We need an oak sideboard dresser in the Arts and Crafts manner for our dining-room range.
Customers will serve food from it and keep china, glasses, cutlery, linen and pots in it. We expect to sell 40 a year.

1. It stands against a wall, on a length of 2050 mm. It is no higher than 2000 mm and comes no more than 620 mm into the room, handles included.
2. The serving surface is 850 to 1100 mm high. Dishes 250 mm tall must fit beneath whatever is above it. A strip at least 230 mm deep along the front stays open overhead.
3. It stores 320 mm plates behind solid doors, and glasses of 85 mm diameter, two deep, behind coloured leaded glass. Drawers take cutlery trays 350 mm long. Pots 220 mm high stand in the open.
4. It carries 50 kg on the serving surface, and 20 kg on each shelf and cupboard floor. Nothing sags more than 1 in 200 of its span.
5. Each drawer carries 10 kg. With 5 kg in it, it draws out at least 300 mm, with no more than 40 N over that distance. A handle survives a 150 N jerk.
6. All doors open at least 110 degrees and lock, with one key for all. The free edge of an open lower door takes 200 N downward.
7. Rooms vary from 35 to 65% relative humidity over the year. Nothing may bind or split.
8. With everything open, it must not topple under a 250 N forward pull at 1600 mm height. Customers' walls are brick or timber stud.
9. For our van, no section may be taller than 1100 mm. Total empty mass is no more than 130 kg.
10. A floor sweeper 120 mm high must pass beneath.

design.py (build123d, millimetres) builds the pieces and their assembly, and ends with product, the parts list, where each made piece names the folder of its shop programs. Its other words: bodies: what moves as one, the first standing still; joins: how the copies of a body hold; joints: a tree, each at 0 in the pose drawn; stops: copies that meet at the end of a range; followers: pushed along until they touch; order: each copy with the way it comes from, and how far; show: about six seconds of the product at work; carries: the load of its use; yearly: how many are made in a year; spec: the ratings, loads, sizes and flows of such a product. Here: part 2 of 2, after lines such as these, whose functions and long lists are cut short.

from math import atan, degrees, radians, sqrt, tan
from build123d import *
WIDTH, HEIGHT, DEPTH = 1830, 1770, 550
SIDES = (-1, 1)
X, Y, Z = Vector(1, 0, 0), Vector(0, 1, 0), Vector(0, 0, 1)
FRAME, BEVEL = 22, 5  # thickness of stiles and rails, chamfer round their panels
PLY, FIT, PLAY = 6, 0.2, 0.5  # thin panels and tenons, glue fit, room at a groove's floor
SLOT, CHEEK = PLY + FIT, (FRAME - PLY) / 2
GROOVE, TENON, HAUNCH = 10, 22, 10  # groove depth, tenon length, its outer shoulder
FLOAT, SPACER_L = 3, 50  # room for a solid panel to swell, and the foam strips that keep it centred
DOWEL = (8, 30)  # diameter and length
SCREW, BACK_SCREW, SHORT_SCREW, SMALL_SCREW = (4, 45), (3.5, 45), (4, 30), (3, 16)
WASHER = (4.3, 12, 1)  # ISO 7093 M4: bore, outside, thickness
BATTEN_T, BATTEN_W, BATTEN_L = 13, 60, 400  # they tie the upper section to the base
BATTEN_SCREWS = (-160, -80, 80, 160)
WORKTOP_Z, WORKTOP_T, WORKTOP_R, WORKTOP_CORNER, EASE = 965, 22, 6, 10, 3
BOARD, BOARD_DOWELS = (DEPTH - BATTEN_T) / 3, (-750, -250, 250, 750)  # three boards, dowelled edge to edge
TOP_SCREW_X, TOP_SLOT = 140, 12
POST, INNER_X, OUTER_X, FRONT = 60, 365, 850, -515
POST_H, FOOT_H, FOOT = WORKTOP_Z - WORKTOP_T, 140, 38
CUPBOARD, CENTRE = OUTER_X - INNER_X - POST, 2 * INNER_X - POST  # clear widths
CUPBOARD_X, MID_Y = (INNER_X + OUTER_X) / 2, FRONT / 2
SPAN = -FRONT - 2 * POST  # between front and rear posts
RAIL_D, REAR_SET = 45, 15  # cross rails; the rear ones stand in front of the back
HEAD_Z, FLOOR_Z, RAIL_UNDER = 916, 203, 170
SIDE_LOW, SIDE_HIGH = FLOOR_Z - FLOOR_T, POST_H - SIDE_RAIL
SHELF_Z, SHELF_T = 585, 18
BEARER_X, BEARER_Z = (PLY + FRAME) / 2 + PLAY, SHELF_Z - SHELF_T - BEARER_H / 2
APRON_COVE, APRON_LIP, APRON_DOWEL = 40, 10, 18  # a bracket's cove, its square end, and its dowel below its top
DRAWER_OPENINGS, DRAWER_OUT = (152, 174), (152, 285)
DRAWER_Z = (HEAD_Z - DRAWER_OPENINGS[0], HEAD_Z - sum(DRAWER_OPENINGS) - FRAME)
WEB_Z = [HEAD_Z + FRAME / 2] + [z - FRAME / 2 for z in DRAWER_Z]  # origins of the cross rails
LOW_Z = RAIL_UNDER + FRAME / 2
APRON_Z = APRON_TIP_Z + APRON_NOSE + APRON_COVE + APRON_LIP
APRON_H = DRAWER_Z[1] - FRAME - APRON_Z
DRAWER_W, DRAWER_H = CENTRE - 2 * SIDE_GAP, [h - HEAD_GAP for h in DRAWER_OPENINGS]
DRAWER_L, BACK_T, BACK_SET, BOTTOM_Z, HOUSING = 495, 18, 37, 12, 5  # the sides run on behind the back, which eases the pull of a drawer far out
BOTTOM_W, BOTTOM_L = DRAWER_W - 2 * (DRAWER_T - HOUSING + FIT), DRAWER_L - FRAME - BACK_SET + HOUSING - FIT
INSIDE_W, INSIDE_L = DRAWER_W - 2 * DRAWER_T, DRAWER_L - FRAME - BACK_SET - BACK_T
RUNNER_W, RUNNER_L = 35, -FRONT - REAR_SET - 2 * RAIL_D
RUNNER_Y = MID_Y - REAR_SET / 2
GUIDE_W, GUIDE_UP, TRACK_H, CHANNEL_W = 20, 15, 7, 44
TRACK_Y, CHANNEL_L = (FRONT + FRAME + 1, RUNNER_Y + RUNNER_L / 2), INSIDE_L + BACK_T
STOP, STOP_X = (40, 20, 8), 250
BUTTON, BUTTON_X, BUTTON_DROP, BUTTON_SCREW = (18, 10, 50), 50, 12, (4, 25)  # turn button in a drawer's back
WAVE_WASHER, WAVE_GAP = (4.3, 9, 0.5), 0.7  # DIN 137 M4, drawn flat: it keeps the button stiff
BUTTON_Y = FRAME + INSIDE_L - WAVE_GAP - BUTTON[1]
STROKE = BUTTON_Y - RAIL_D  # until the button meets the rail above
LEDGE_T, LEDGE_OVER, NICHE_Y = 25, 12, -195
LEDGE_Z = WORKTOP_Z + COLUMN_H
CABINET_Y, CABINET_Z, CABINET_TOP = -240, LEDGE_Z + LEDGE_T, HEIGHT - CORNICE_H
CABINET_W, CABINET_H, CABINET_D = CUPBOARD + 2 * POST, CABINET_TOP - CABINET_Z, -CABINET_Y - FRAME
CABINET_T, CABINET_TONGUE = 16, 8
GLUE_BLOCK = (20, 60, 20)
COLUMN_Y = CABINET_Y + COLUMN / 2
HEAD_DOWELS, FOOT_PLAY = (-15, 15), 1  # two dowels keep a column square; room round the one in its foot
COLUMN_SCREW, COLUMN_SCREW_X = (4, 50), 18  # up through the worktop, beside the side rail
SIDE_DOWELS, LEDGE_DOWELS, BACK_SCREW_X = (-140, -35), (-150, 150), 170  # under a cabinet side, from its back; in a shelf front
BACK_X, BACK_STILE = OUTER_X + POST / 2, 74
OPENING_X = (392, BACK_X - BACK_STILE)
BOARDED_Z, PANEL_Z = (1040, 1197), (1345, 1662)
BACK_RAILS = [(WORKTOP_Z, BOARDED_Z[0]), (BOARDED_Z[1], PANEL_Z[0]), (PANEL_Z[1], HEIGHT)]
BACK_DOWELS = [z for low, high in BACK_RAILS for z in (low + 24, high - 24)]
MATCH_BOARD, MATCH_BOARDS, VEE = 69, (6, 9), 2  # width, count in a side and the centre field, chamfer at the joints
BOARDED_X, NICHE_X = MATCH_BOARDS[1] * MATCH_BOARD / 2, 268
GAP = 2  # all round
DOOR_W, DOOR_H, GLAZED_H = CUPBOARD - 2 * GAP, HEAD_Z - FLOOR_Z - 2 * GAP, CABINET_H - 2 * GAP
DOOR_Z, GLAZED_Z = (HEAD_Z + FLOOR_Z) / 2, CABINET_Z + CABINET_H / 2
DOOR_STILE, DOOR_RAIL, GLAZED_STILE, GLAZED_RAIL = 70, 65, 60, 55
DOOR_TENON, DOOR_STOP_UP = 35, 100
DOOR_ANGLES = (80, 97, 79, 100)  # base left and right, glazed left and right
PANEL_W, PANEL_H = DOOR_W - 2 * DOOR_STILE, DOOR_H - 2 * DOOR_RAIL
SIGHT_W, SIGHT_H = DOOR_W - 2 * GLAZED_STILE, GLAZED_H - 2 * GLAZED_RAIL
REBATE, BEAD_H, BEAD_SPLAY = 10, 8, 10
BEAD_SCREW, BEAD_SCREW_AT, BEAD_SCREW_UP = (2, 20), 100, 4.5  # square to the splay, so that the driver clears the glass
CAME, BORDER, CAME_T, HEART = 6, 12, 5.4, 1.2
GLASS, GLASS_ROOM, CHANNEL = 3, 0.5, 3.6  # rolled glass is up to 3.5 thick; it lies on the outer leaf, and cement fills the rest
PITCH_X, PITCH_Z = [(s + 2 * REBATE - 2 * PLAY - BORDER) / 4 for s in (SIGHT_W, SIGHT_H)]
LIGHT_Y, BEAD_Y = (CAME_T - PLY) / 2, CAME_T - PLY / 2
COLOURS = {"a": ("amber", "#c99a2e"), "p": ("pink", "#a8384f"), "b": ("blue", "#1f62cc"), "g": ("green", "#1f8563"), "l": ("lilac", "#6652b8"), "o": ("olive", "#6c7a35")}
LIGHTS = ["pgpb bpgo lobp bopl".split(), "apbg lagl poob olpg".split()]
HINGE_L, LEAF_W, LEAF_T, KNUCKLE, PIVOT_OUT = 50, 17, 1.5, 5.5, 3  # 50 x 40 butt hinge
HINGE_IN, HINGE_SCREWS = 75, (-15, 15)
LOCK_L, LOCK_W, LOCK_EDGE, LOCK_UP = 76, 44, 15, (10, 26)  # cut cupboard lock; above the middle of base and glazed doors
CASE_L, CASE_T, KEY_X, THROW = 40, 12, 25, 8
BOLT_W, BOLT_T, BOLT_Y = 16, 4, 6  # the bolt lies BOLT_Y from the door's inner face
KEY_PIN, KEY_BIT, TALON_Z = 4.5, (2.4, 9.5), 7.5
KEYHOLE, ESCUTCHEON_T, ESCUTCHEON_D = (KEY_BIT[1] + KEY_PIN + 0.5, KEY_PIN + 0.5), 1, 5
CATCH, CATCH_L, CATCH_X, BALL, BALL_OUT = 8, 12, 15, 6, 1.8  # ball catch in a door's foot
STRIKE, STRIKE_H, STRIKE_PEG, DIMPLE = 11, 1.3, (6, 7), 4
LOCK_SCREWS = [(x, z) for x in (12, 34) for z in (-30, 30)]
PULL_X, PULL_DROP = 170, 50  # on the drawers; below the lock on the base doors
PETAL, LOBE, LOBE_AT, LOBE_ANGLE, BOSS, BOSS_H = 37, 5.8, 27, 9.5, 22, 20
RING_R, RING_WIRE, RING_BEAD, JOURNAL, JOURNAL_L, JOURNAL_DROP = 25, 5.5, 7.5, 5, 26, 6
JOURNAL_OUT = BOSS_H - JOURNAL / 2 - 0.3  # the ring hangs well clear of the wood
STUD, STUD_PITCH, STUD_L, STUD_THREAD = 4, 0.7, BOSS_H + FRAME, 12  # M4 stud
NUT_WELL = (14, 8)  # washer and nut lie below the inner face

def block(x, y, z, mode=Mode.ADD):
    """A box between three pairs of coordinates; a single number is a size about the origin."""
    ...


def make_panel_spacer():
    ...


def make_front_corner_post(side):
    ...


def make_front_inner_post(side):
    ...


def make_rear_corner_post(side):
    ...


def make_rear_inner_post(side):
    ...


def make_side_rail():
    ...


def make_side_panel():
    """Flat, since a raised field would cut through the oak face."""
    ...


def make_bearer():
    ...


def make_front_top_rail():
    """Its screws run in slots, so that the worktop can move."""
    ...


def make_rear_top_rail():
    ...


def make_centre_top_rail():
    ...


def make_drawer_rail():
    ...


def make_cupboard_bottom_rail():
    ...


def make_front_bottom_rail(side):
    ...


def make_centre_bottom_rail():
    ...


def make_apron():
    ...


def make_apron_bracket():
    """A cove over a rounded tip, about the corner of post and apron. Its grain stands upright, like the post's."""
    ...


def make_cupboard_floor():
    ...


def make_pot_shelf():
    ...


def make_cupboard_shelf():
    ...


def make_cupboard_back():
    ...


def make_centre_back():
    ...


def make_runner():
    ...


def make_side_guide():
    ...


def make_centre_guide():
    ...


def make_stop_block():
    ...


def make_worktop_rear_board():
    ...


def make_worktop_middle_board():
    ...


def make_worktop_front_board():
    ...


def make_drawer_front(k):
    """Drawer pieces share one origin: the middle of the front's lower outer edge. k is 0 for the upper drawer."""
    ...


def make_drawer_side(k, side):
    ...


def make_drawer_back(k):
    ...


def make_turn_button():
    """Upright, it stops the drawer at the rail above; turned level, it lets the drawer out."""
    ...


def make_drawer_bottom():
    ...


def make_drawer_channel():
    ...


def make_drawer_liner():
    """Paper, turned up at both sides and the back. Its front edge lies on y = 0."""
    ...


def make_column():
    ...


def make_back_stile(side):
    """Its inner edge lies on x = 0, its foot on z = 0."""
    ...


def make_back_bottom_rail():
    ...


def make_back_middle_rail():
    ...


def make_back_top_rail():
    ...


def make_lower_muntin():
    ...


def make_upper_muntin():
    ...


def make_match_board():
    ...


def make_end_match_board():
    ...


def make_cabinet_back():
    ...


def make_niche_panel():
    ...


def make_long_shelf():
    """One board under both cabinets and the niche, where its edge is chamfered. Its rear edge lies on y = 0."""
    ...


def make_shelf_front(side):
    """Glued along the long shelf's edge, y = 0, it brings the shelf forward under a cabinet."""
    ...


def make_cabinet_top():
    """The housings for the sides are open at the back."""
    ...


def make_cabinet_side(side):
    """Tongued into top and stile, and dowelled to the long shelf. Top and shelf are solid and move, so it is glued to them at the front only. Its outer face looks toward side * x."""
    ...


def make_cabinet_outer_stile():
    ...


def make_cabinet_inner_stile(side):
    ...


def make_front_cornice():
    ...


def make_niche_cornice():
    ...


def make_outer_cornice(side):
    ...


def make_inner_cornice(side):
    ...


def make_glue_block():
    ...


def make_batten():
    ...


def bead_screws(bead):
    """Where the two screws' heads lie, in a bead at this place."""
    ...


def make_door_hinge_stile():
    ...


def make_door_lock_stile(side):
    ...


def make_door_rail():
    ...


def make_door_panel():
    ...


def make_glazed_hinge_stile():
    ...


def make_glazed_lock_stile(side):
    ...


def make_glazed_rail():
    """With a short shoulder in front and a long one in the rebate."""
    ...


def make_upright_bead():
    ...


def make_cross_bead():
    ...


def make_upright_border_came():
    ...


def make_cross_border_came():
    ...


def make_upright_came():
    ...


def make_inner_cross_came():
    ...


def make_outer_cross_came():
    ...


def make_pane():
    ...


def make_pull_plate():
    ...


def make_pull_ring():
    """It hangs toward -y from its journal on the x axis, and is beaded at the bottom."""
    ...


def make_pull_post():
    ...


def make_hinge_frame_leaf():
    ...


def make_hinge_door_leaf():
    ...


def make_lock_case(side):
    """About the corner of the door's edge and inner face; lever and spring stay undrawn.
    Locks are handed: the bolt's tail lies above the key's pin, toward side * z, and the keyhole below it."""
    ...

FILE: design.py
def make_lock_bolt(side):
    y, talon = (-BOLT_Y - BOLT_T / 2, -BOLT_Y + BOLT_T / 2), KEY_X + THROW / 2
    with BuildPart() as p:
        block((0, KEY_X - KEY_BIT[1] - 1), y, BOLT_W)
        block((LEAF_T + THROW, LOCK_W - 3), y, (side * TALON_Z, side * 2 * TALON_Z))
        block((talon - 2, talon + 2), y, (side * TALON_Z, side * (KEY_BIT[1] + 1)), Mode.SUBTRACT)
    return p.part

def make_key():
    """Along y, with its bit hanging down at the origin."""
    stem = FRAME - BOLT_Y + 5
    with BuildPart() as p:
        with Locations(Plane.XZ.offset(-BOLT_Y + 1.2)):
            Cylinder(KEY_PIN / 2, stem + BOLT_Y, align=(Align.CENTER, Align.CENTER, Align.MIN))
        block(KEY_BIT[0], BOLT_T - FIT, (-KEY_BIT[1], 0))
        with BuildSketch(Plane.YZ):
            with Locations((-stem - 8, 0)):
                Ellipse(9, 12)
                Ellipse(5.5, 8.5, mode=Mode.SUBTRACT)
        extrude(amount=1.5, both=True)
    return p.part


def make_escutcheon():
    """It lines the keyhole, flush with the door's face on y = 0."""
    with BuildPart() as p:
        with BuildSketch(Plane.XZ):
            RectangleRounded(*[size + 2 * ESCUTCHEON_T for size in KEYHOLE], SLOT / 2, rotation=90)
            SlotOverall(*KEYHOLE, rotation=90, mode=Mode.SUBTRACT)
        extrude(amount=-ESCUTCHEON_D)
    return p.part


def make_catch_barrel():
    """Its mouth lies in the door's foot, z = 0, and is closed in round the ball; the spring stays undrawn."""
    with BuildPart() as p:
        Cylinder(CATCH / 2 - 0.05, CATCH_L, align=(Align.CENTER, Align.CENTER, Align.MIN))
        with Locations((0, 0, BALL / 2 - BALL_OUT)):
            Sphere(BALL / 2 + 0.03, mode=Mode.SUBTRACT)
            Cylinder(BALL / 2 + 0.05, CATCH_L - BALL / 2, align=(Align.CENTER, Align.CENTER, Align.MIN), mode=Mode.SUBTRACT)
    return p.part


def make_catch_ball():
    with BuildPart() as p:
        Sphere(BALL / 2)
    return p.part


def make_catch_strike():
    """The ball rides up its cone and drops into the dimple."""
    peg, long = STRIKE_PEG[0] / 2 - 0.05, STRIKE_PEG[1]
    with BuildPart() as p:
        with BuildSketch(Plane.XZ):
            Polygon((0, 0), (0, -long), (peg, -long), (peg, 0), (STRIKE / 2, 0), (STRIKE / 2, FIT), (DIMPLE / 2 + PLAY, STRIKE_H),
                    (DIMPLE / 2, STRIKE_H), (DIMPLE / 2, 0), align=None)
        revolve(axis=Axis.Z)
    return p.part


def make_wood_screw(d, long):
    with BuildPart() as p:
        with BuildSketch(Plane.XZ):
            Polygon((0, 0), (0, -long), (0.15, -long), (d / 2, 1.2 * d - long), (d / 2, -d / 2), (d, 0), align=None)
        revolve(axis=Axis.Z)
    return p.part


def make_pan_head_screw(d, long):
    with BuildPart() as p:
        with BuildSketch(Plane.XZ):
            Polygon((0, 0.8 * d), (0, -long), (0.15, -long), (d / 2, 1.2 * d - long), (d / 2, 0), (d, 0), (d, d / 2), (d / 2, 0.8 * d), align=None)
        revolve(axis=Axis.Z)
    return p.part


def make_dowel(d, long):
    with BuildPart() as p:
        Cylinder(d / 2 - 0.05, long)
        chamfer(p.edges().filter_by(GeomType.CIRCLE), 1)
    return p.part


def make_washer(hole, outside, thick):
    with BuildPart() as p:
        with BuildSketch():
            Circle(outside / 2)
            Circle(hole / 2, mode=Mode.SUBTRACT)
        extrude(amount=thick)
    return p.part


def make_lock_nut():
    with BuildPart() as p:
        with BuildSketch():
            RegularPolygon(3.5, 6, major_radius=False)
        extrude(amount=3.2)
        with Locations((0, 0, 3.2)):
            Cone(3.3, 2.8, 1.8, align=(Align.CENTER, Align.CENTER, Align.MIN))
        Hole(STUD / 2)
    return p.part


# ---------------------------------------------------------------- places
POSTS_X, INWARD = (-OUTER_X, -INNER_X, INNER_X, OUTER_X), (1, -1, 1, -1)  # and the way to each post's cupboard
RAIL_Y = (FRONT + RAIL_D / 2, -REAR_SET - RAIL_D / 2)
TOP_SCREWS = [(s * CUPBOARD_X + t * TOP_SCREW_X, y) for y in RAIL_Y for s in SIDES for t in SIDES]
BACK_SCREWS = [(x + s * BACK_SCREW_X, z) for x, z in [(i * CUPBOARD_X, LEDGE_Z + LEDGE_T / 2) for i in (-1, 0, 1)]
               + [(i * CUPBOARD_X, CABINET_TOP + FRAME / 2) for i in SIDES] for s in SIDES]
LEDGE_DOWELS_X = [s * CUPBOARD_X + x for s in SIDES for x in LEDGE_DOWELS]
CABINET_SIDES_X = [s * CUPBOARD_X + t * (CABINET_W - CABINET_T) / 2 for s in SIDES for t in SIDES]
HAND = {-1: Rot(Y=180), 1: Rot()}  # a left-hand piece is the right-hand one upside down
ACROSS, ABOUT = Rot(Z=90), Rot(Z=180)


def both_rails(x, z):
    return [Pos(x, RAIL_Y[0], z), Pos(x, RAIL_Y[1], z) * ABOUT]


def panel_spacers(panel_at, wide, high):
    """One on the middle of each edge."""
    return [panel_at * Rot(Y=a) * Pos(Z=size / 2 + GROOVE - FLOAT / 2) for a, size in zip((0, 90, 180, 270), (high, wide) * 2)]


def facing(at, face):
    return Plane(at, z_dir=face).location


DRAWERS = [Pos(0, FRONT - out, z) for out, z in zip(DRAWER_OUT, DRAWER_Z)]
BUTTONS = [drawer * Pos(BUTTON_X, BUTTON_Y, h - BUTTON_DROP) for drawer, h in zip(DRAWERS, DRAWER_H)]
COLUMN_TIES = [facing((x + way * COLUMN_SCREW_X, COLUMN_Y, POST_H), -Z) for x, way in zip(POSTS_X, INWARD)]
SIDE_PANELS = [Pos(x, MID_Y, (SIDE_LOW + SIDE_HIGH) / 2) * Rot(Z=-90 * way) for x, way in zip(POSTS_X, INWARD)]
FIELDS = [(-OPENING_X[1], MATCH_BOARDS[0]), (-BOARDED_X, MATCH_BOARDS[1]), (OPENING_X[0], MATCH_BOARDS[0])]  # left edge, boards
PIVOTS = [Pos(s * (OUTER_X - POST / 2 - GAP / 2), y - PIVOT_OUT, z) * HAND[s] for y, z in ((FRONT, DOOR_Z), (CABINET_Y, GLAZED_Z)) for s in SIDES]
DOORS = [pivot * Rot(Z=a) * Pos(-(GAP + DOOR_W) / 2, PIVOT_OUT + FRAME / 2, 0) for pivot, a in zip(PIVOTS, DOOR_ANGLES)]
FRAME_LEAVES = [pivot * Pos(Z=s * (h / 2 - HINGE_IN)) for pivot, h in zip(PIVOTS, (DOOR_H, DOOR_H, GLAZED_H, GLAZED_H)) for s in SIDES]
DOOR_LEAVES = [leaf * Rot(Z=DOOR_ANGLES[i // 2]) for i, leaf in enumerate(FRAME_LEAVES)]
LOCKS = [door * Pos(-DOOR_W / 2, FRAME / 2, SIDES[i % 2] * LOCK_UP[i // 2]) for i, door in enumerate(DOORS)]
KEYS = [lock * Pos(KEY_X, -BOLT_Y, 0) * HAND[s] for lock, s in zip(LOCKS, SIDES * 2)]
CATCHES = [door * Pos(CATCH_X - DOOR_W / 2) * HAND[s] * Pos(Z=-h / 2) for door, s, h in zip(DOORS, SIDES * 2, (DOOR_H, DOOR_H, GLAZED_H, GLAZED_H))]
STRIKES = [Pos(s * (CUPBOARD_X - DOOR_W / 2 + CATCH_X), y + FRAME / 2, z) for y, z in ((FRONT, FLOOR_Z), (CABINET_Y, CABINET_Z)) for s in SIDES]
PULLS = [drawer * Pos(s * PULL_X, 0, h / 2) * Rot(X=90) for drawer, h in zip(DRAWERS, DRAWER_H) for s in SIDES]
PULLS += [lock * Pos(DOOR_STILE / 2, -FRAME, 0) * HAND[s] * Pos(Z=-PULL_DROP) * Rot(X=90) for lock, s in zip(LOCKS, SIDES)]
RINGS = [pull * Pos(0, -JOURNAL_DROP, JOURNAL_OUT) for pull in PULLS]
SPACERS = [spacer for door in DOORS[:2] for spacer in panel_spacers(door, PANEL_W, PANEL_H)]
SPACERS += panel_spacers(Pos(0, -FRAME / 2, sum(PANEL_Z) / 2), 2 * NICHE_X, PANEL_Z[1] - PANEL_Z[0])
LEADS = [door * Pos(Y=LIGHT_Y) for door in DOORS[2:]]
UPRIGHT = Rot(Y=90)
UPRIGHT_BEADS = [door * HAND[s] * Pos(-SIGHT_W / 2 - REBATE, BEAD_Y) * Rot(-90, 0, 90) for door in DOORS[2:] for s in SIDES]
CROSS_BEADS = [door * HAND[s] * Pos(0, BEAD_Y, -SIGHT_H / 2 - REBATE) * Rot(X=-90) for door in DOORS[2:] for s in SIDES]
BEAD_SCREWS = [screw for b in UPRIGHT_BEADS + CROSS_BEADS for screw in bead_screws(b)]
# Light, column from the hinge, row from the light's own foot, colour
PANES = [(k, i, j, LIGHTS[k][3 - j if k else j][i]) for k in (0, 1) for i in range(4) for j in range(4)]


def panes(colour):
    return [LEADS[k] * Pos((1.5 - i) * PITCH_X, (GLASS - CHANNEL) / 2, (j - 1.5) * PITCH_Z) for k, i, j, c in PANES if c == colour]


def copies(piece, places):
    return [place * piece for place in places]

if __name__ == "__main__":
    pane, small_screw = make_pane(), make_wood_screw(*SMALL_SCREW)
    boarded_z, panel_z, opening_x = sum(BOARDED_Z) / 2, sum(PANEL_Z) / 2, sum(OPENING_X) / 2
    runner_x, stile_y, back_y = (CENTRE - RUNNER_W) / 2, CABINET_Y + FRAME / 2, -FRAME / 2
    assembly = Compound(children=[
        Pos(-OUTER_X, FRONT + POST / 2) * make_front_corner_post(-1),  # Front corner post left-1

        Pos(OUTER_X, FRONT + POST / 2) * make_front_corner_post(1),  # Front corner post right-1
        Pos(-INNER_X, FRONT + POST / 2) * make_front_inner_post(-1),  # Front inner post left-1
        Pos(INNER_X, FRONT + POST / 2) * make_front_inner_post(1),  # Front inner post right-1
        Pos(-OUTER_X, -POST / 2) * ABOUT * make_rear_corner_post(-1),  # Rear corner post left-1
        Pos(OUTER_X, -POST / 2) * ABOUT * make_rear_corner_post(1),  # Rear corner post right-1
        Pos(-INNER_X, -POST / 2) * ABOUT * make_rear_inner_post(-1),  # Rear inner post left-1
        Pos(INNER_X, -POST / 2) * ABOUT * make_rear_inner_post(1),  # Rear inner post right-1
        *copies(make_side_rail(), [Pos(x, MID_Y, z) * ACROSS * HAND[s] for x in POSTS_X for s, z in zip(SIDES, (SIDE_LOW, SIDE_HIGH))]),  # Side rail
        *copies(make_side_panel(), SIDE_PANELS),  # Side panel
        *copies(make_bearer(), [Pos(x + s * BEARER_X, MID_Y, BEARER_Z) * ACROSS for x, s in zip(POSTS_X, INWARD)]),  # Bearer
        *copies(make_dowel(*DOWEL), [facing((x + s * BEARER_X, MID_Y + t * SPAN / 2, BEARER_Z), Y) for x, s in zip(POSTS_X, INWARD) for t in SIDES]),  # Bearer dowel
        *copies(make_front_top_rail(), [both_rails(s * CUPBOARD_X, WEB_Z[0])[0] for s in SIDES]),  # Front top rail
        *copies(make_rear_top_rail(), [both_rails(s * CUPBOARD_X, WEB_Z[0])[1] for s in SIDES]),  # Rear top rail
        *copies(make_centre_top_rail(), both_rails(0, WEB_Z[0])),  # Centre top rail
        *copies(make_drawer_rail(), both_rails(0, WEB_Z[1]) + both_rails(0, WEB_Z[2])),  # Drawer rail
        Pos(-CUPBOARD_X, RAIL_Y[0], LOW_Z) * make_front_bottom_rail(-1),  # Front bottom rail left-1
        Pos(CUPBOARD_X, RAIL_Y[0], LOW_Z) * make_front_bottom_rail(1),  # Front bottom rail right-1
        *copies(make_cupboard_bottom_rail(), [both_rails(s * CUPBOARD_X, LOW_Z)[1] for s in SIDES]),  # Cupboard bottom rail
        *copies(make_centre_bottom_rail(), both_rails(0, LOW_Z)),  # Centre bottom rail
        Pos(0, FRONT + FRAME / 2, APRON_Z + APRON_H / 2) * make_apron(),  # Apron-1
        *copies(make_apron_bracket(), [Pos(s * CENTRE / 2, FRONT + FRAME / 2, APRON_Z) * Rot(Z=90 - 90 * s) for s in SIDES]),  # Apron bracket
        *copies(make_dowel(*DOWEL), [facing((s * CENTRE / 2, FRONT + FRAME / 2, APRON_Z - APRON_DOWEL), X) for s in SIDES]),  # Bracket dowel
        *copies(make_cupboard_floor(), [Pos(s * CUPBOARD_X, MID_Y, FLOOR_Z) for s in SIDES]),  # Cupboard floor
        Pos(0, MID_Y, FLOOR_Z) * make_pot_shelf(),  # Pot shelf-1
        *copies(make_cupboard_shelf(), [Pos(s * CUPBOARD_X, MID_Y, SHELF_Z) for s in SIDES]),  # Cupboard shelf
        *copies(make_cupboard_back(), [Pos(s * CUPBOARD_X, PLY / 2 - REAR_SET, (POST_H + RAIL_UNDER) / 2) for s in SIDES]),  # Cupboard back
        Pos(0, PLY / 2 - REAR_SET, (POST_H + RAIL_UNDER) / 2) * make_centre_back(),  # Centre back-1
        *copies(make_runner(), [Pos(x, RUNNER_Y, z) for z in WEB_Z for x in (-runner_x, 0, runner_x)]),  # Runner
        *copies(make_side_guide(), [Pos(s * (CENTRE + GUIDE_W) / 2, MID_Y, z + GUIDE_UP / 2) for z in WEB_Z[1:] for s in SIDES]),  # Side guide
        *copies(make_centre_guide(), [Pos(0, sum(TRACK_Y) / 2, z + TRACK_H / 2) for z in DRAWER_Z]),  # Centre guide
        *copies(make_stop_block(), [Pos(s * STOP_X, FRONT + FRAME + STOP[1] / 2, z + STOP[2] / 2) for z in DRAWER_Z for s in SIDES]),  # Stop block
        Pos(0, 0, POST_H + WORKTOP_T / 2) * make_worktop_rear_board(),  # Worktop rear board-1
        Pos(0, 0, POST_H + WORKTOP_T / 2) * make_worktop_middle_board(),  # Worktop middle board-1
        Pos(0, 0, POST_H + WORKTOP_T / 2) * make_worktop_front_board(),  # Worktop front board-1
        *copies(make_dowel(*DOWEL), [facing((x, -k * BOARD, POST_H + WORKTOP_T / 2), Y) for k in (1, 2) for x in BOARD_DOWELS]),  # Worktop dowel
        *copies(make_wood_screw(*SCREW), [facing((x, y, HEAD_Z), -Z) for x, y in TOP_SCREWS]),  # Worktop screw

        DRAWERS[0] * make_drawer_front(0),  # Upper drawer front-1
        DRAWERS[1] * make_drawer_front(1),  # Lower drawer front-1
        DRAWERS[0] * make_drawer_side(0, -1),  # Upper drawer side left-1
        DRAWERS[0] * make_drawer_side(0, 1),  # Upper drawer side right-1
        DRAWERS[1] * make_drawer_side(1, -1),  # Lower drawer side left-1
        DRAWERS[1] * make_drawer_side(1, 1),  # Lower drawer side right-1
        DRAWERS[0] * make_drawer_back(0),  # Upper drawer back-1
        DRAWERS[1] * make_drawer_back(1),  # Lower drawer back-1
        *copies(make_drawer_bottom(), [d * Pos(0, DRAWER_L - BACK_SET - BOTTOM_L / 2, BOTTOM_Z + PLY / 2) for d in DRAWERS]),  # Drawer bottom
        *copies(make_drawer_channel(), [d * Pos(Y=FRAME + CHANNEL_L / 2) for d in DRAWERS]),  # Drawer channel
        *copies(make_drawer_liner(), [d * Pos(0, FRAME, BOTTOM_Z + PLY) for d in DRAWERS]),  # Drawer liner
        *copies(make_turn_button(), BUTTONS),  # Turn button
        *copies(make_washer(*WAVE_WASHER), [b * facing((0, BUTTON[1] + WAVE_GAP, 0), -Y) for b in BUTTONS]),  # Button washer
        *copies(make_wood_screw(*BUTTON_SCREW), [b * Rot(X=90) for b in BUTTONS]),  # Button screw

        *copies(make_column(), [Pos(x, COLUMN_Y, WORKTOP_Z) * Rot(Z=90 - 90 * way) for x, way in zip(POSTS_X, INWARD)]),  # Column
        *copies(make_dowel(*DOWEL), [Pos(x + dx, COLUMN_Y, z) for x in POSTS_X for dx, z in [(0, WORKTOP_Z), *[(dx, LEDGE_Z) for dx in HEAD_DOWELS]]]),  # Column dowel
        *copies(make_washer(*WASHER), COLUMN_TIES),  # Column washer
        *copies(make_pan_head_screw(*COLUMN_SCREW), [tie * Pos(Z=WASHER[2]) for tie in COLUMN_TIES]),  # Column screw
        Pos(-OPENING_X[1], back_y, WORKTOP_Z) * make_back_stile(-1),  # Back stile left-1
        Pos(OPENING_X[1], back_y, WORKTOP_Z) * make_back_stile(1),  # Back stile right-1
        Pos(0, back_y, BACK_RAILS[0][0]) * make_back_bottom_rail(),  # Back bottom rail-1
        Pos(0, back_y, BACK_RAILS[1][0]) * make_back_middle_rail(),  # Back middle rail-1
        Pos(0, back_y, BACK_RAILS[2][0]) * make_back_top_rail(),  # Back top rail-1
        *copies(make_dowel(*DOWEL), [facing((s * OPENING_X[1], back_y, z), X) for s in SIDES for z in BACK_DOWELS]),  # Back dowel
        *copies(make_lower_muntin(), [Pos(s * (OPENING_X[0] + BOARDED_X) / 2, back_y, boarded_z) for s in SIDES]),  # Lower muntin
        *copies(make_upper_muntin(), [Pos(s * (OPENING_X[0] + NICHE_X) / 2, back_y, panel_z) for s in SIDES]),  # Upper muntin
        *copies(make_match_board(), [Pos(x + i * MATCH_BOARD, back_y, boarded_z) for x, count in FIELDS for i in range(count - 1)]),  # Match board
        *copies(make_end_match_board(), [Pos(x + (count - 1) * MATCH_BOARD, back_y, boarded_z) for x, count in FIELDS]),  # End match board
        *copies(make_cabinet_back(), [Pos(s * opening_x, back_y, panel_z) for s in SIDES]),  # Cabinet back
        Pos(0, back_y, panel_z) * make_niche_panel(),  # Niche panel-1
        Pos(0, -FRAME, LEDGE_Z + LEDGE_T / 2) * make_long_shelf(),  # Long shelf-1
        Pos(-CUPBOARD_X, NICHE_Y, LEDGE_Z + LEDGE_T / 2) * make_shelf_front(-1),  # Shelf front left-1
        Pos(CUPBOARD_X, NICHE_Y, LEDGE_Z + LEDGE_T / 2) * make_shelf_front(1),  # Shelf front right-1
        *copies(make_dowel(*DOWEL), [facing((x, NICHE_Y, LEDGE_Z + LEDGE_T / 2), Y) for x in LEDGE_DOWELS_X]),  # Shelf dowel
        *copies(make_cabinet_side(-1), [Pos(x, -FRAME, CABINET_Z) for x in CABINET_SIDES_X[::2]]),  # Cabinet side left
        *copies(make_cabinet_side(1), [Pos(x, -FRAME, CABINET_Z) for x in CABINET_SIDES_X[1::2]]),  # Cabinet side right
        *copies(make_dowel(*DOWEL), [Pos(x, y - FRAME, CABINET_Z) for x in CABINET_SIDES_X for y in SIDE_DOWELS]),  # Cabinet dowel
        *copies(make_cabinet_outer_stile(), [Pos(s * OUTER_X, stile_y, GLAZED_Z) * HAND[s] for s in SIDES]),  # Cabinet outer stile
        Pos(-INNER_X, stile_y, GLAZED_Z) * make_cabinet_inner_stile(-1),  # Cabinet inner stile left-1
        Pos(INNER_X, stile_y, GLAZED_Z) * make_cabinet_inner_stile(1),  # Cabinet inner stile right-1
        *copies(make_cabinet_top(), [Pos(s * CUPBOARD_X, -FRAME, CABINET_TOP + FRAME / 2) for s in SIDES]),  # Cabinet top
        *copies(make_stop_block(), [Pos(s * (INNER_X + POST / 2), CABINET_Y + FRAME + STOP[1] / 2, CABINET_TOP - STOP[2] / 2) for s in SIDES]),  # Stop block
        *copies(make_stop_block(), [Pos(s * (INNER_X + (POST + STOP[2]) / 2), FRONT + FRAME + STOP[1] / 2, DOOR_Z + DOOR_STOP_UP) * UPRIGHT for s in SIDES]),  # Stop block
        *copies(make_wood_screw(*BACK_SCREW), [facing((x, 0, z), Y) for x, z in BACK_SCREWS]),  # Back screw
        *copies(make_front_cornice(), [Pos(s * CUPBOARD_X, CABINET_Y, CABINET_TOP) for s in SIDES]),  # Front cornice
        Pos(0, -FRAME, CABINET_TOP) * make_niche_cornice(),  # Niche cornice-1
        Pos(-BACK_X, CABINET_Y / 2, CABINET_TOP) * Rot(Z=-90) * make_outer_cornice(-1),  # Outer cornice left-1
        Pos(BACK_X, CABINET_Y / 2, CABINET_TOP) * Rot(Z=90) * make_outer_cornice(1),  # Outer cornice right-1
        Pos(-CENTRE / 2, -FRAME - CABINET_D / 2, CABINET_TOP) * Rot(Z=90) * make_inner_cornice(-1),  # Inner cornice left-1
        Pos(CENTRE / 2, -FRAME - CABINET_D / 2, CABINET_TOP) * Rot(Z=-90) * make_inner_cornice(1),  # Inner cornice right-1
        *copies(make_glue_block(), [Pos(s * (CUPBOARD_X + t * (CABINET_W - GLUE_BLOCK[0]) / 2), -FRAME - CABINET_D / 2, CABINET_TOP + FRAME + GLUE_BLOCK[2] / 2)
                                    for s in SIDES for t in SIDES]),  # Glue block
        *copies(make_batten(), [Pos(s * OUTER_X, 0, WORKTOP_Z) for s in SIDES]),  # Batten
        *copies(make_wood_screw(*SHORT_SCREW), [facing((s * OUTER_X, BATTEN_T, WORKTOP_Z + z), Y) for s in SIDES for z in BATTEN_SCREWS]),  # Batten screw

        *copies(make_door_hinge_stile(), [d * Pos(PANEL_W / 2) for d in DOORS[:2]]),  # Door hinge stile
        DOORS[0] * Pos(-PANEL_W / 2) * make_door_lock_stile(-1),  # Door lock stile left-1
        DOORS[1] * Pos(-PANEL_W / 2) * make_door_lock_stile(1),  # Door lock stile right-1
        *copies(make_door_rail(), [d * HAND[s] * Pos(Z=PANEL_H / 2) for d in DOORS[:2] for s in SIDES]),  # Door rail
        *copies(make_door_panel(), DOORS[:2]),  # Door panel
        *copies(make_panel_spacer(), SPACERS),  # Panel spacer
        *copies(make_glazed_hinge_stile(), [d * Pos(SIGHT_W / 2) for d in DOORS[2:]]),  # Glazed hinge stile
        DOORS[2] * Pos(-SIGHT_W / 2) * make_glazed_lock_stile(-1),  # Glazed lock stile left-1
        DOORS[3] * Pos(-SIGHT_W / 2) * make_glazed_lock_stile(1),  # Glazed lock stile right-1
        *copies(make_glazed_rail(), [d * HAND[s] * Pos(Z=SIGHT_H / 2) for d in DOORS[2:] for s in SIDES]),  # Glazed rail
        *copies(make_upright_bead(), UPRIGHT_BEADS),  # Upright bead
        *copies(make_cross_bead(), CROSS_BEADS),  # Cross bead
        *copies(make_wood_screw(*BEAD_SCREW), BEAD_SCREWS),  # Bead screw
        *copies(make_upright_border_came(), [c * Pos(-s * 2 * PITCH_X) * UPRIGHT for c in LEADS for s in SIDES]),  # Upright border came
        *copies(make_cross_border_came(), [c * Pos(Z=s * 2 * PITCH_Z) for c in LEADS for s in SIDES]),  # Cross border came
        *copies(make_upright_came(), [c * Pos(i * PITCH_X) * UPRIGHT for c in LEADS for i in (1, 0, -1)]),  # Upright came
        *copies(make_outer_cross_came(), [c * Pos(-s * (1.5 * PITCH_X - (BORDER - CAME) / 4), 0, j * PITCH_Z) for c in LEADS for s in SIDES for j in (-1, 0, 1)]),  # Outer cross came
        *copies(make_inner_cross_came(), [c * Pos(-s * PITCH_X / 2, 0, j * PITCH_Z) for c in LEADS for s in SIDES for j in (-1, 0, 1)]),  # Inner cross came
        *copies(pane, panes("a")),  # Pane amber
        *copies(pane, panes("p")),  # Pane pink
        *copies(pane, panes("b")),  # Pane blue
        *copies(pane, panes("g")),  # Pane green
        *copies(pane, panes("l")),  # Pane lilac
        *copies(pane, panes("o")),  # Pane olive

        *copies(make_hinge_frame_leaf(), FRAME_LEAVES),  # Hinge frame leaf
        *copies(make_hinge_door_leaf(), DOOR_LEAVES),  # Hinge door leaf

        *copies(small_screw, [leaf * facing((s * GAP / 2, PIVOT_OUT + FRAME / 2, z), -X * s)
                              for s, leaves in zip(SIDES, (DOOR_LEAVES, FRAME_LEAVES)) for leaf in leaves for z in HINGE_SCREWS]),  # Hinge screw

        *copies(make_lock_case(-1), LOCKS[::2]),  # Lock case left
        *copies(make_lock_case(1), LOCKS[1::2]),  # Lock case right
        *copies(make_lock_bolt(-1), LOCKS[::2]),  # Lock bolt left
        *copies(make_lock_bolt(1), LOCKS[1::2]),  # Lock bolt right
        *copies(small_screw, [lock * facing((x, 0, z), Y) for lock in LOCKS for x, z in LOCK_SCREWS]),  # Lock screw
        *copies(make_escutcheon(), [key * Pos(0, BOLT_Y - FRAME, -KEY_BIT[1] / 2) for key in KEYS]),  # Escutcheon
        KEYS[3] * make_key(),  # Key-1
        *copies(make_catch_barrel(), CATCHES),  # Catch barrel
        *copies(make_catch_ball(), [catch * Pos(Z=BALL / 2 - BALL_OUT) for catch in CATCHES]),  # Catch ball
        *copies(make_catch_strike(), STRIKES),  # Catch strike
        *copies(make_pull_plate(), PULLS),  # Pull plate
        *copies(make_pull_ring(), RINGS),  # Pull ring
        *copies(make_pull_post(), [pull * Pos(Z=BOSS_H) for pull in PULLS]),  # Pull post
        *copies(make_washer(*WASHER), [pull * facing((0, 0, NUT_WELL[1] - FRAME), -Z) for pull in PULLS]),  # Pull washer
        *copies(make_lock_nut(), [pull * facing((0, 0, NUT_WELL[1] - FRAME - WASHER[2]), -Z) for pull in PULLS]),  # Pull nut
    ])


# ---------------------------------------------------------------- product
def n(piece, k=0, count=1):
    """The names in the k-th set of count copies."""
    return [f"{piece}-{k * count + i + 1}" for i in range(count)]


def join(first, second, kind="glue"):
    joins.extend([a, b, kind] for a in first for b in second)


def put(names, way=None, travel=30):
    return {"put": names, "from": [round(v, 6) for v in way], "travel": travel} if way is not None else {"put": names}


def group(name, *steps):
    order.append({"group": name, "steps": list(steps)})
    return ["@" + name]


def names(*steps):
    return [name for step in steps for name in step["put"] if name[0] != "@"]


def axes(place):
    plane = Plane(place)
    return plane.x_dir, plane.y_dir, plane.z_dir


def floating(panel_, first):
    """A solid panel with its spacers stuck on; it takes no glue."""
    pads = {i: n("Panel spacer", i) for i in range(first, first + 4)}
    join(panel_, sum(pads.values(), []))
    return group(f"padded {panel_[0].lower()}", put(panel_), *[put(pad, axes(SPACERS[i])[2]) for i, pad in pads.items()])


def fit_pull(k, body):
    """Plate, ring and post go on from outside, washer and nut from inside."""
    across, _, out = axes(PULLS[k])
    bodies[f"ring {k + 1}"] = n("Pull ring", k)
    joints.append({"name": f"ring {k + 1}", "type": "hinge", "on": body, "moves": f"ring {k + 1}", "at": RINGS[k].position, "axis": -across, "slack": True, "holds_by": "hand"})
    return [put(n("Pull plate", k), out), put(n("Pull ring", k), out), put(n("Pull post", k), out, 50), put(n("Pull washer", k), -out, 15), put(n("Pull nut", k), -out, 15)]


joins, order, joints, stops, followers, bodies = [], [], [], [], [], {"carcass": []}
HANDS = ("left", "right")

# Ends and partitions, from left to right
posts, sides = [], []
for k, kind in enumerate(("corner post left", "inner post left", "inner post right", "corner post right")):
    front, rear, rails, sheet = n("Front " + kind), n("Rear " + kind), n("Side rail", k, 2), n("Side panel", k)
    bearer, pegs = n("Bearer", k), n("Bearer dowel", k, 2)
    join(front + rear, rails + sheet)
    join(rails, sheet)
    join(front + bearer, pegs[:1])
    join(rear + bearer, pegs[1:])
    posts.append((front, rear))
    steps = [put(front), put(pegs[:1], Y), put(rails + bearer, Y), put(sheet, Y, 430), put(pegs[1:], Y), put(rear, Y)]
    if "inner" in kind:
        bracket, peg, door_stop = n("Apron bracket", k - 1), n("Bracket dowel", k - 1), n("Stop block", 5 + k)
        join(front, bracket + peg + door_stop)
        join(bracket, peg)
        steps += [put(peg, -X * INWARD[k]), put(bracket, -X * INWARD[k]), put(door_stop, X * INWARD[k])]
    sides.append(group(kind, *steps))

# Web frames: kickers under the worktop, runners under each drawer
webs = []
for k, (front, rear) in enumerate([n("Centre top rail", 0, 2), n("Drawer rail", 0, 2), n("Drawer rail", 1, 2)]):
    runners = n("Runner", k, 3)
    join([front, rear], runners)
    steps = [put([front]), put(runners, Y), put([rear], Y)]
    if k:
        left, right = n("Side guide", k - 1, 2)
        joins += [[left, runners[0], "glue"], [n("Centre guide", k - 1)[0], runners[1], "glue"], [right, runners[2], "glue"]]
        join([front], n("Stop block", k - 1, 2))
        steps.append(put([left, right] + n("Centre guide", k - 1) + n("Stop block", k - 1, 2), Z, 50))
    join([front], posts[1][0] + posts[2][0])
    join([rear], posts[1][1] + posts[2][1] + n("Centre back"))
    webs.append(group(f"web frame {k + 1}", *steps))
join(n("Apron"), posts[1][0] + posts[2][0] + n("Drawer rail", 2) + n("Apron bracket", 0, 2))

# The three bays, the centre one first
base = [put(sides[1])]
for bay, way, far, rails, deck_, back in [(1, X, 2, n("Centre bottom rail", 0, 2), n("Pot shelf"), n("Centre back")),
                                          (2, X, 3, n("Front bottom rail right") + n("Cupboard bottom rail", 1), n("Cupboard floor", 1), n("Cupboard back", 1)),
                                          (0, -X, 0, n("Front bottom rail left") + n("Cupboard bottom rail", 0), n("Cupboard floor", 0), n("Cupboard back", 0))]:
    front_posts, rear_posts = posts[bay][0] + posts[bay + 1][0], posts[bay][1] + posts[bay + 1][1]
    join(deck_, rails[:1])
    join(rails[:1], front_posts)
    join(rails[1:] + back, rear_posts)
    join(rails[1:], back)
    base += [put(rails[1:], way), put(group(f"floor {bay + 1}", put(deck_), put(rails[:1], -Z)), way, 40)]
    if bay == 1:
        base += [put(web, way, 40) for web in webs] + [put(n("Apron"), way)]
    else:
        k = bay // 2
        join(n("Front top rail", k), front_posts)
        join(n("Rear top rail", k), rear_posts + back)
        join(n("Cupboard shelf", k), n("Bearer", k, 2), "rests")
        base += [put(n("Cupboard shelf", k), way, 40), put(n("Front top rail", k) + n("Rear top rail", k), way)]
    base += [put(back, way), put(sides[far], way, 40)]
join(n("Worktop middle board"), n("Worktop rear board") + n("Worktop front board"))
join(n("Worktop rear board") + n("Worktop middle board"), n("Worktop dowel", 0, 4))
join(n("Worktop middle board") + n("Worktop front board"), n("Worktop dowel", 1, 4))
worktop = group("worktop", put(n("Worktop rear board")), put(n("Worktop dowel", 0, 4), -Y), put(n("Worktop middle board"), -Y),
                put(n("Worktop dowel", 1, 4), -Y), put(n("Worktop front board"), -Y))
base += [put(worktop, Z), put(n("Worktop screw", 0, 8), -Z, 50)]

# Upper back frame
rails, stiles = [n(f"Back {r} rail") for r in ("bottom", "middle", "top")], [n(f"Back stile {h}") for h in HANDS]
boarding = n("Match board", 0, sum(count - 1 for _, count in FIELDS))
join(rails[0] + rails[1], n("Lower muntin", 0, 2) + boarding + n("End match board", 0, 3))  # the boards' laps stay dry
join(rails[1] + rails[2], n("Upper muntin", 0, 2) + n("Cabinet back", 0, 2))
steps = [put(rails[0]), put(n("Lower muntin", 0, 2), Z), put(boarding[::2], Z, 190), put(boarding[1::2], Z, 190),
         put(n("End match board", 0, 3), Z, 190), put(rails[1], Z), put(n("Upper muntin", 0, 2), Z),
         put(n("Cabinet back", 0, 2), Z, 350), put(floating(n("Niche panel"), 8), Z, 350), put(rails[2], Z)]
for k, s in enumerate(SIDES):
    for r, rail in enumerate(rails):
        join(rail + stiles[k], n("Back dowel", 3 * k + r, 2))
        join(rail, stiles[k])
    steps += [put(n("Back dowel", k, 6), X * s), put(stiles[k], X * s)]
back_frame = group("back frame", *steps)

# Cabinets, long shelf, cornice and columns
ledge = n("Long shelf")
upper, cornices = [put(ledge)], [put(n("Niche cornice"), Z, 60)]
join(n("Niche cornice"), rails[2])
for k, (s, hand) in enumerate(zip(SIDES, HANDS)):
    sill, top, walls = n(f"Shelf front {hand}"), n("Cabinet top", k), n("Cabinet side left", k) + n("Cabinet side right", k)
    fronts = (n(f"Cabinet inner stile {hand}") + n("Cabinet outer stile", k))[::s]
    returns = n(f"Inner cornice {hand}") + n(f"Outer cornice {hand}")
    join(ledge, sill + n("Shelf dowel", k, 2) + walls + n("Cabinet dowel", k, 4))
    join(sill, n("Shelf dowel", k, 2) + fronts)
    join(top, walls + fronts + n("Stop block", 4 + k) + n("Front cornice", k) + n("Glue block", k, 2))
    for i, wall in enumerate(walls):
        join([wall], [fronts[i]] + n("Cabinet dowel", 2 * k + i, 2))
    join(n("Front cornice", k), returns)  # the returns cross the top's grain, so only their mitre and one block are glued
    joins += [[side, glue_block, "glue"] for side, glue_block in zip(returns, n("Glue block", k, 2))]
    for c in (2 * k, 2 * k + 1):
        join(n("Column", c), n("Column dowel", c, 3))
        join(sill, n("Column dowel", c, 3)[1:] + n("Column", c))
    upper += [put(n("Shelf dowel", k, 2), -Y), put(sill, -Y), put(n("Cabinet dowel", k, 4), Z), put(walls, Z), put(fronts, -Y), put(top, Z), put(n("Stop block", 4 + k), -Z)]
    cornices += [put(returns, Z, 60), put(n("Front cornice", k), -Y), put(n("Glue block", k, 2), Z)]
pegs = n("Column dowel", 0, 12)
upper = group("upper section", *upper, put(back_frame, Y), put(n("Back screw", 0, 10), Y, 50), *cornices,
              put(pegs[1::3] + pegs[2::3], -Z), put(n("Column", 0, 4), -Z), put(pegs[::3], -Z))
base += [put(upper, Z)]
base += [{"put": n(piece, c), "path": [-Z * 100, X * way * POST, -Y * DEPTH]} for c, way in enumerate(INWARD) for piece in ("Column washer", "Column screw")]
base += [put(n("Batten", 0, 2), Y), put(n("Batten screw", 0, 8), Y)]

# Drawers
for k, level in enumerate(("Upper", "Lower")):
    body = f"{level.lower()} drawer"
    front, back, bottom = n(f"{level} drawer front"), n(f"{level} drawer back"), n("Drawer bottom", k)
    left, right = [n(f"{level} drawer side {hand}") for hand in HANDS]
    join(left + right, front + back + bottom)
    join(bottom, front + back + n("Drawer channel", k) + n("Drawer liner", k))  # the liner is pasted in
    shut, button, washer, screw = DRAWER_OUT[k], n("Turn button", k), n("Button washer", k), n("Button screw", k)
    joints += [{"name": body, "type": "slide", "on": "carcass", "moves": body, "at": DRAWERS[k].position, "axis": -Y, "range": [-shut, STROKE - shut]},
               {"name": body + " button", "type": "hinge", "on": body, "moves": body + " button", "at": BUTTONS[k].position, "axis": Y, "holds_by": washer + button}]
    stops += [{"joint": body, "at": -shut, "between": front + n("Stop block", 2 * k)},
              {"joint": body, "at": STROKE - shut, "between": button + n(("Centre top rail", "Drawer rail")[k])}]
    steps = [put(front), put(left, -X), put(back, X), put(right, X), put(bottom, Y, DRAWER_L), put(n("Drawer channel", k), -Z),
             put(n("Drawer liner", k), Z, 180), *fit_pull(2 * k, body), *fit_pull(2 * k + 1, body)]
    bodies[body], bodies[body + " button"] = [name for name in names(*steps) if "ring" not in name] + washer + screw, button
    reach = [-Y * 30, -Z * 30, -Y * (INSIDE_L - 100), Z * 300]  # in through the open drawer
    base += [put(group(body, *steps), -Y, DRAWER_L), *[{"put": piece, "path": reach} for piece in (washer, button, screw)]]

# Doors
WIDE_OPEN = 180 + 2 * degrees(atan(PIVOT_OUT / (POST + GAP / 2)))  # the door's face meets the post's corner
for d, body in enumerate(("left door", "right door", "left glazed door", "right glazed door")):
    k, kind, (along, inward, up) = d % 2, "Glazed" if d > 1 else "Door", axes(DOORS[d])
    hinged, locked, rails = n(f"{kind} hinge stile", k), n(f"{kind} lock stile {HANDS[k]}"), n(f"{kind} rail", k, 2)
    join(hinged + locked, rails)
    steps = [put(hinged), put(rails, -along, 40)]
    if d < 2:
        filling = [put(n("Door panel", k) + n("Panel spacer", k, 4))]
        steps += [put(floating(n("Door panel", k), 4 * k), -along, 320), put(locked, -along, 40), *fit_pull(4 + k, body)]
        frame_post, shuts_on, sill = posts[3 * k][0], n("Stop block", 6 + k), n(f"Front bottom rail {HANDS[k]}")
    else:
        borders, uprights = n("Cross border came", k, 2), n("Upright came", k, 3)
        uprights = n("Upright border came", 2 * k) + uprights + n("Upright border came", 2 * k + 1)
        join(borders, uprights, "solder")
        filling = [put(uprights[:1]), put(borders, -along)]
        for i, crosses in enumerate([n("Outer cross came", 2 * k, 3), n("Inner cross came", 2 * k, 3), n("Inner cross came", 2 * k + 1, 3), n("Outer cross came", 2 * k + 1, 3)]):
            join(crosses, uprights[i:i + 2], "solder")
            column = [f"Pane {COLOURS[p[3]][0]}-{[q for q in PANES if q[3] == p[3]].index(p) + 1}" for p in PANES if p[:2] == (k, i)]
            join(column, uprights[i:i + 1])  # each pane is bedded in cement in all four of its cames
            filling += [put(column, -along, 330), put(crosses, -along, 330), put(uprights[i + 1:i + 2], -along, 330)]
        steps += [put(locked, -along, 40), put(group(f"light {k + 1}", *filling), inward), put(n("Upright bead", k, 2), inward), put(n("Cross bead", k, 2), inward)]
        steps += [put(n("Bead screw", b, 2), axes(BEAD_SCREWS[2 * b])[2]) for b in (2 * k, 2 * k + 1, 2 * k + 4, 2 * k + 5)]
        frame_post, shuts_on, sill = n("Cabinet outer stile", k), n("Stop block", 4 + k), n(f"Shelf front {HANDS[k]}")
    case, bolt, ball, strike = n(f"Lock case {HANDS[k]}", d // 2), n(f"Lock bolt {HANDS[k]}", d // 2), n("Catch ball", d), n("Catch strike", d)
    join(locked, n("Escutcheon", d) + n("Catch barrel", d))
    join(sill, strike)
    steps += [put(case + bolt, inward), put(n("Lock screw", d, 4), inward), put(n("Escutcheon", d), -inward), put(n("Catch barrel", d) + ball, -Z)]
    steps += [put(n("Hinge door leaf", h) + n("Hinge frame leaf", h), along) for h in (2 * d, 2 * d + 1)] + [put(n("Hinge screw", d, 4), along)]
    bodies[body] = [name for name in names(*steps, *filling) if not name.startswith(("Pull ring", "Lock bolt", "Catch ball", "Hinge frame"))]
    bodies[body + " bolt"], bodies[body + " catch"] = bolt, ball
    shut = -DOOR_ANGLES[d]
    joints += [{"name": body, "type": "hinge", "on": "carcass", "moves": body, "at": PIVOTS[d].position, "axis": up, "range": [shut, round(WIDE_OPEN + shut, 1)]},
               {"name": body + " bolt", "type": "slide", "on": body, "moves": body + " bolt", "at": LOCKS[d].position, "axis": -along, "range": [0, THROW],
                "after": {body: shut}, "holds_by": bolt + case},
               {"name": body + " catch", "type": "slide", "on": body, "moves": body + " catch", "at": CATCHES[d].position, "axis": Z, "range": [0, BALL_OUT]}]
    followers.append({"joint": body + " catch", "between": ball + strike, "toward": -1})
    stops += [{"joint": body, "at": shut, "between": locked + shuts_on}, {"joint": body, "at": round(WIDE_OPEN + shut, 1), "between": hinged + frame_post}]
    base += [put(strike, Z), put(group(body, *steps), -Y), {"put": n("Hinge screw", 4 + d, 4), "path": [-X * SIDES[k] * CUPBOARD / 2, -Y * DEPTH]}]

# One key works all four locks. Part turned, it pulls a glazed door open; it is kept in the right-hand one
KEY_TURN = 134  # from hanging down until the bit meets the bolt's underside
key_out = -axes(KEYS[3])[1]
bodies["key"] = n("Key")
joints.append({"name": "key", "type": "turn-slide", "on": "right glazed door", "moves": "key", "at": KEYS[3].position, "axis": key_out,
               "range": {"turn": [-KEY_TURN, 360 + KEY_TURN], "slide": [0, FRAME]}, "comes_out": True, "holds_by": "hand"})
followers.append({"joint": "right glazed door bolt", "between": n("Lock bolt right", 1) + n("Key"), "pushed": True})
order += base + [put(n("Key"), key_out)]


def made(material, finish, *pieces):
    """A name that ends in * stands for a left and a right piece."""
    kinds = [kind for piece in pieces for kind in ([piece[:-1] + hand for hand in HANDS] if piece[-1] == "*" else [piece])]
    return {kind: {"folder": kind.lower().replace(" ", "_"), "material": material, "finish": finish} for kind in kinds}


def bought(what, material, finish, *pieces):
    return {piece: {"bought": what, "material": material, "finish": finish} for piece in pieces}


OAK, BRASS = "#8c4f24 stained oak", "brass"
product = {
    "name": "Oak sideboard dresser with leaded glass cabinets",
    "yearly": 40,
    "pieces": {
        **made("oak", OAK, "Front corner post *", "Front inner post *", "Rear corner post *", "Rear inner post *", "Side rail", "Bearer",
               "Front top rail", "Rear top rail", "Centre top rail", "Drawer rail", "Front bottom rail *", "Cupboard bottom rail", "Centre bottom rail",
               "Apron", "Apron bracket",
               "Worktop rear board", "Worktop middle board", "Worktop front board",
               "Upper drawer front", "Lower drawer front", "Column", "Back stile *", "Match board", "End match board",
               "Back bottom rail", "Back middle rail", "Back top rail", "Lower muntin", "Upper muntin", "Niche panel", "Long shelf",
               "Shelf front *", "Cabinet outer stile", "Cabinet inner stile *", "Cabinet top", "Front cornice", "Niche cornice",
               "Outer cornice *", "Inner cornice *", "Batten", "Door hinge stile", "Door lock stile *", "Door rail", "Door panel",
               "Glazed hinge stile", "Glazed lock stile *", "Glazed rail", "Upright bead", "Cross bead", "Stop block"),
        **made("oak", "oak", "Glue block"),
        **made("pine", OAK, "Upper drawer side *", "Lower drawer side *", "Upper drawer back", "Lower drawer back"),
        **made("beech", "beech", "Turn button"),
        **made("beech", "waxed beech", "Runner", "Side guide", "Centre guide", "Drawer channel"),
        # All plywood is poplar, about 450 kg/m³, and oak-faced where stained: a heavier core would pass the limits of mass and of the drawers' pull
        **made("plywood", OAK, "Cupboard back", "Centre back", "Cabinet back", "Side panel", "Cupboard floor", "Pot shelf", "Cupboard shelf", "Cabinet side *"),
        **made("plywood", "plywood", "Drawer bottom"),
        **made("card", "#d9d5c6 paper", "Drawer liner"),
        **made("brass CC754S", BRASS, "Pull plate", "Pull ring"),
        "Pull post": {"folder": "pull_post", "material": "brass C360", "finish": BRASS,
                      "threads": [{"male": True, "d": STUD, "pitch": STUD_PITCH, "from": [0, 0, -STUD_L], "to": [0, 0, STUD_THREAD - STUD_L]}]},
        **{f"Pane {name}": {"bought": f"{name} cathedral glass, 3 mm, cut to size", "material": "glass", "finish": f"{colour} glass"} for name, colour in COLOURS.values()},
        **{piece: {"bought": f"lead came, H section {wide} mm, cut as {piece.lower()}", "material": "lead", "finish": "#74777c lead"}
           for piece, wide in [("Upright border came", BORDER), ("Cross border came", BORDER), ("Upright came", CAME), ("Inner cross came", CAME), ("Outer cross came", CAME)]},
        **bought("self-adhesive EPDM foam strip 6 x 5, cut to length", "foam", "black rubber", "Panel spacer"),
        **bought("brass butt hinge 50 x 40", "brass C260", BRASS, "Hinge frame leaf", "Hinge door leaf"),
        **bought("brass cut cupboard lever lock 76 mm, left hand, keyed alike", "brass C260", BRASS, "Lock case left", "Lock bolt left"),
        **bought("brass cut cupboard lever lock 76 mm, right hand, keyed alike", "brass C260", BRASS, "Lock case right", "Lock bolt right"),
        **bought("brass thread escutcheon 16 mm", "brass C260", BRASS, "Escutcheon"),
        **bought("brass ball catch 8 mm with its 10 N spring", "brass C360", BRASS, "Catch barrel", "Catch ball"),
        **bought("round strike for an 8 mm ball catch", "brass C360", BRASS, "Catch strike"),
        **bought("cupboard lock key", "brass C260", BRASS, "Key"),
        **bought("WOOD 3x16", "brass C260", BRASS, "Hinge screw", "Lock screw"),
        **bought("WOOD 4x45", "stainless steel 304", "stainless steel", "Worktop screw"),
        **bought("WOOD 3.5x45", "stainless steel 304", "stainless steel", "Back screw"),
        **bought("WOOD 4x30", "stainless steel 304", "stainless steel", "Batten screw"),
        **bought("WOOD 4x25", "brass C260", BRASS, "Button screw"),
        **bought("WOOD 2x20", "stainless steel 304", "stainless steel", "Bead screw"),
        "Column screw": {"bought": "pan-head wood screw 4 x 50", "material": "stainless steel 304", "finish": "stainless steel",
                         "threads": [{"male": True, "d": COLUMN_SCREW[0], "pitch": -1.8, "from": [0, 0, 0], "to": [0, 0, -COLUMN_SCREW[1]]}]},
        **bought("large washer ISO 7093, 4.3 x 12 x 1", "stainless steel 304", "stainless steel", "Pull washer", "Column washer"),
        **bought("DIN137 M4", "stainless steel 304", "stainless steel", "Button washer"),
        **bought("ISO10511 M4", "brass C360", BRASS, "Pull nut"),
        **bought("beech dowel 8 x 30", "beech", "beech", "Back dowel", "Shelf dowel", "Cabinet dowel", "Column dowel", "Worktop dowel", "Bracket dowel", "Bearer dowel"),
    },
    "bodies": bodies,
    "joins": joins,
    "joints": joints,
    "stops": stops,
    "followers": followers,
    "order": order,
    "show": [
        {"move": {"upper drawer": -DRAWER_OUT[0], "lower drawer": -DRAWER_OUT[1]}, "seconds": 1},
        {"move": {j["name"]: j["range"][0] for j in joints if j["name"].endswith("door")}, "seconds": 1.5},
        {"move": {"key.turn": 360}, "seconds": 0.7},
        {"move": {"key.turn": 0}, "seconds": 0.7},
        {"move": {j["name"]: 15 for j in joints if j["name"].endswith("door")}, "seconds": 1.3},
        {"move": {f"ring {k + 1}": 60 for k in range(4)}, "seconds": 0.3},
        {"move": {"upper drawer": 0, "lower drawer": 20}, "seconds": 1},
    ],
    "spec": {"size": [WIDTH, None, HEIGHT], "work": [{"drive": "lower drawer", "by": "hand", "out": "lower drawer", "travel": 300}],
             "loads": [{"on": "Pull ring-3", "newtons": 150, "way": [0, -1, 0]}, {"on": "Door lock stile right-1", "newtons": 200, "way": [0, 0, -1]}]},
    "carries": [{"on": n("Worktop middle board"), "newtons": 500}, {"on": n("Cupboard shelf"), "newtons": 200}, {"on": n("Pot shelf"), "newtons": 200},
                {"on": n("Long shelf"), "newtons": 600}, {"on": n("Drawer bottom", 1), "newtons": 100}],
}
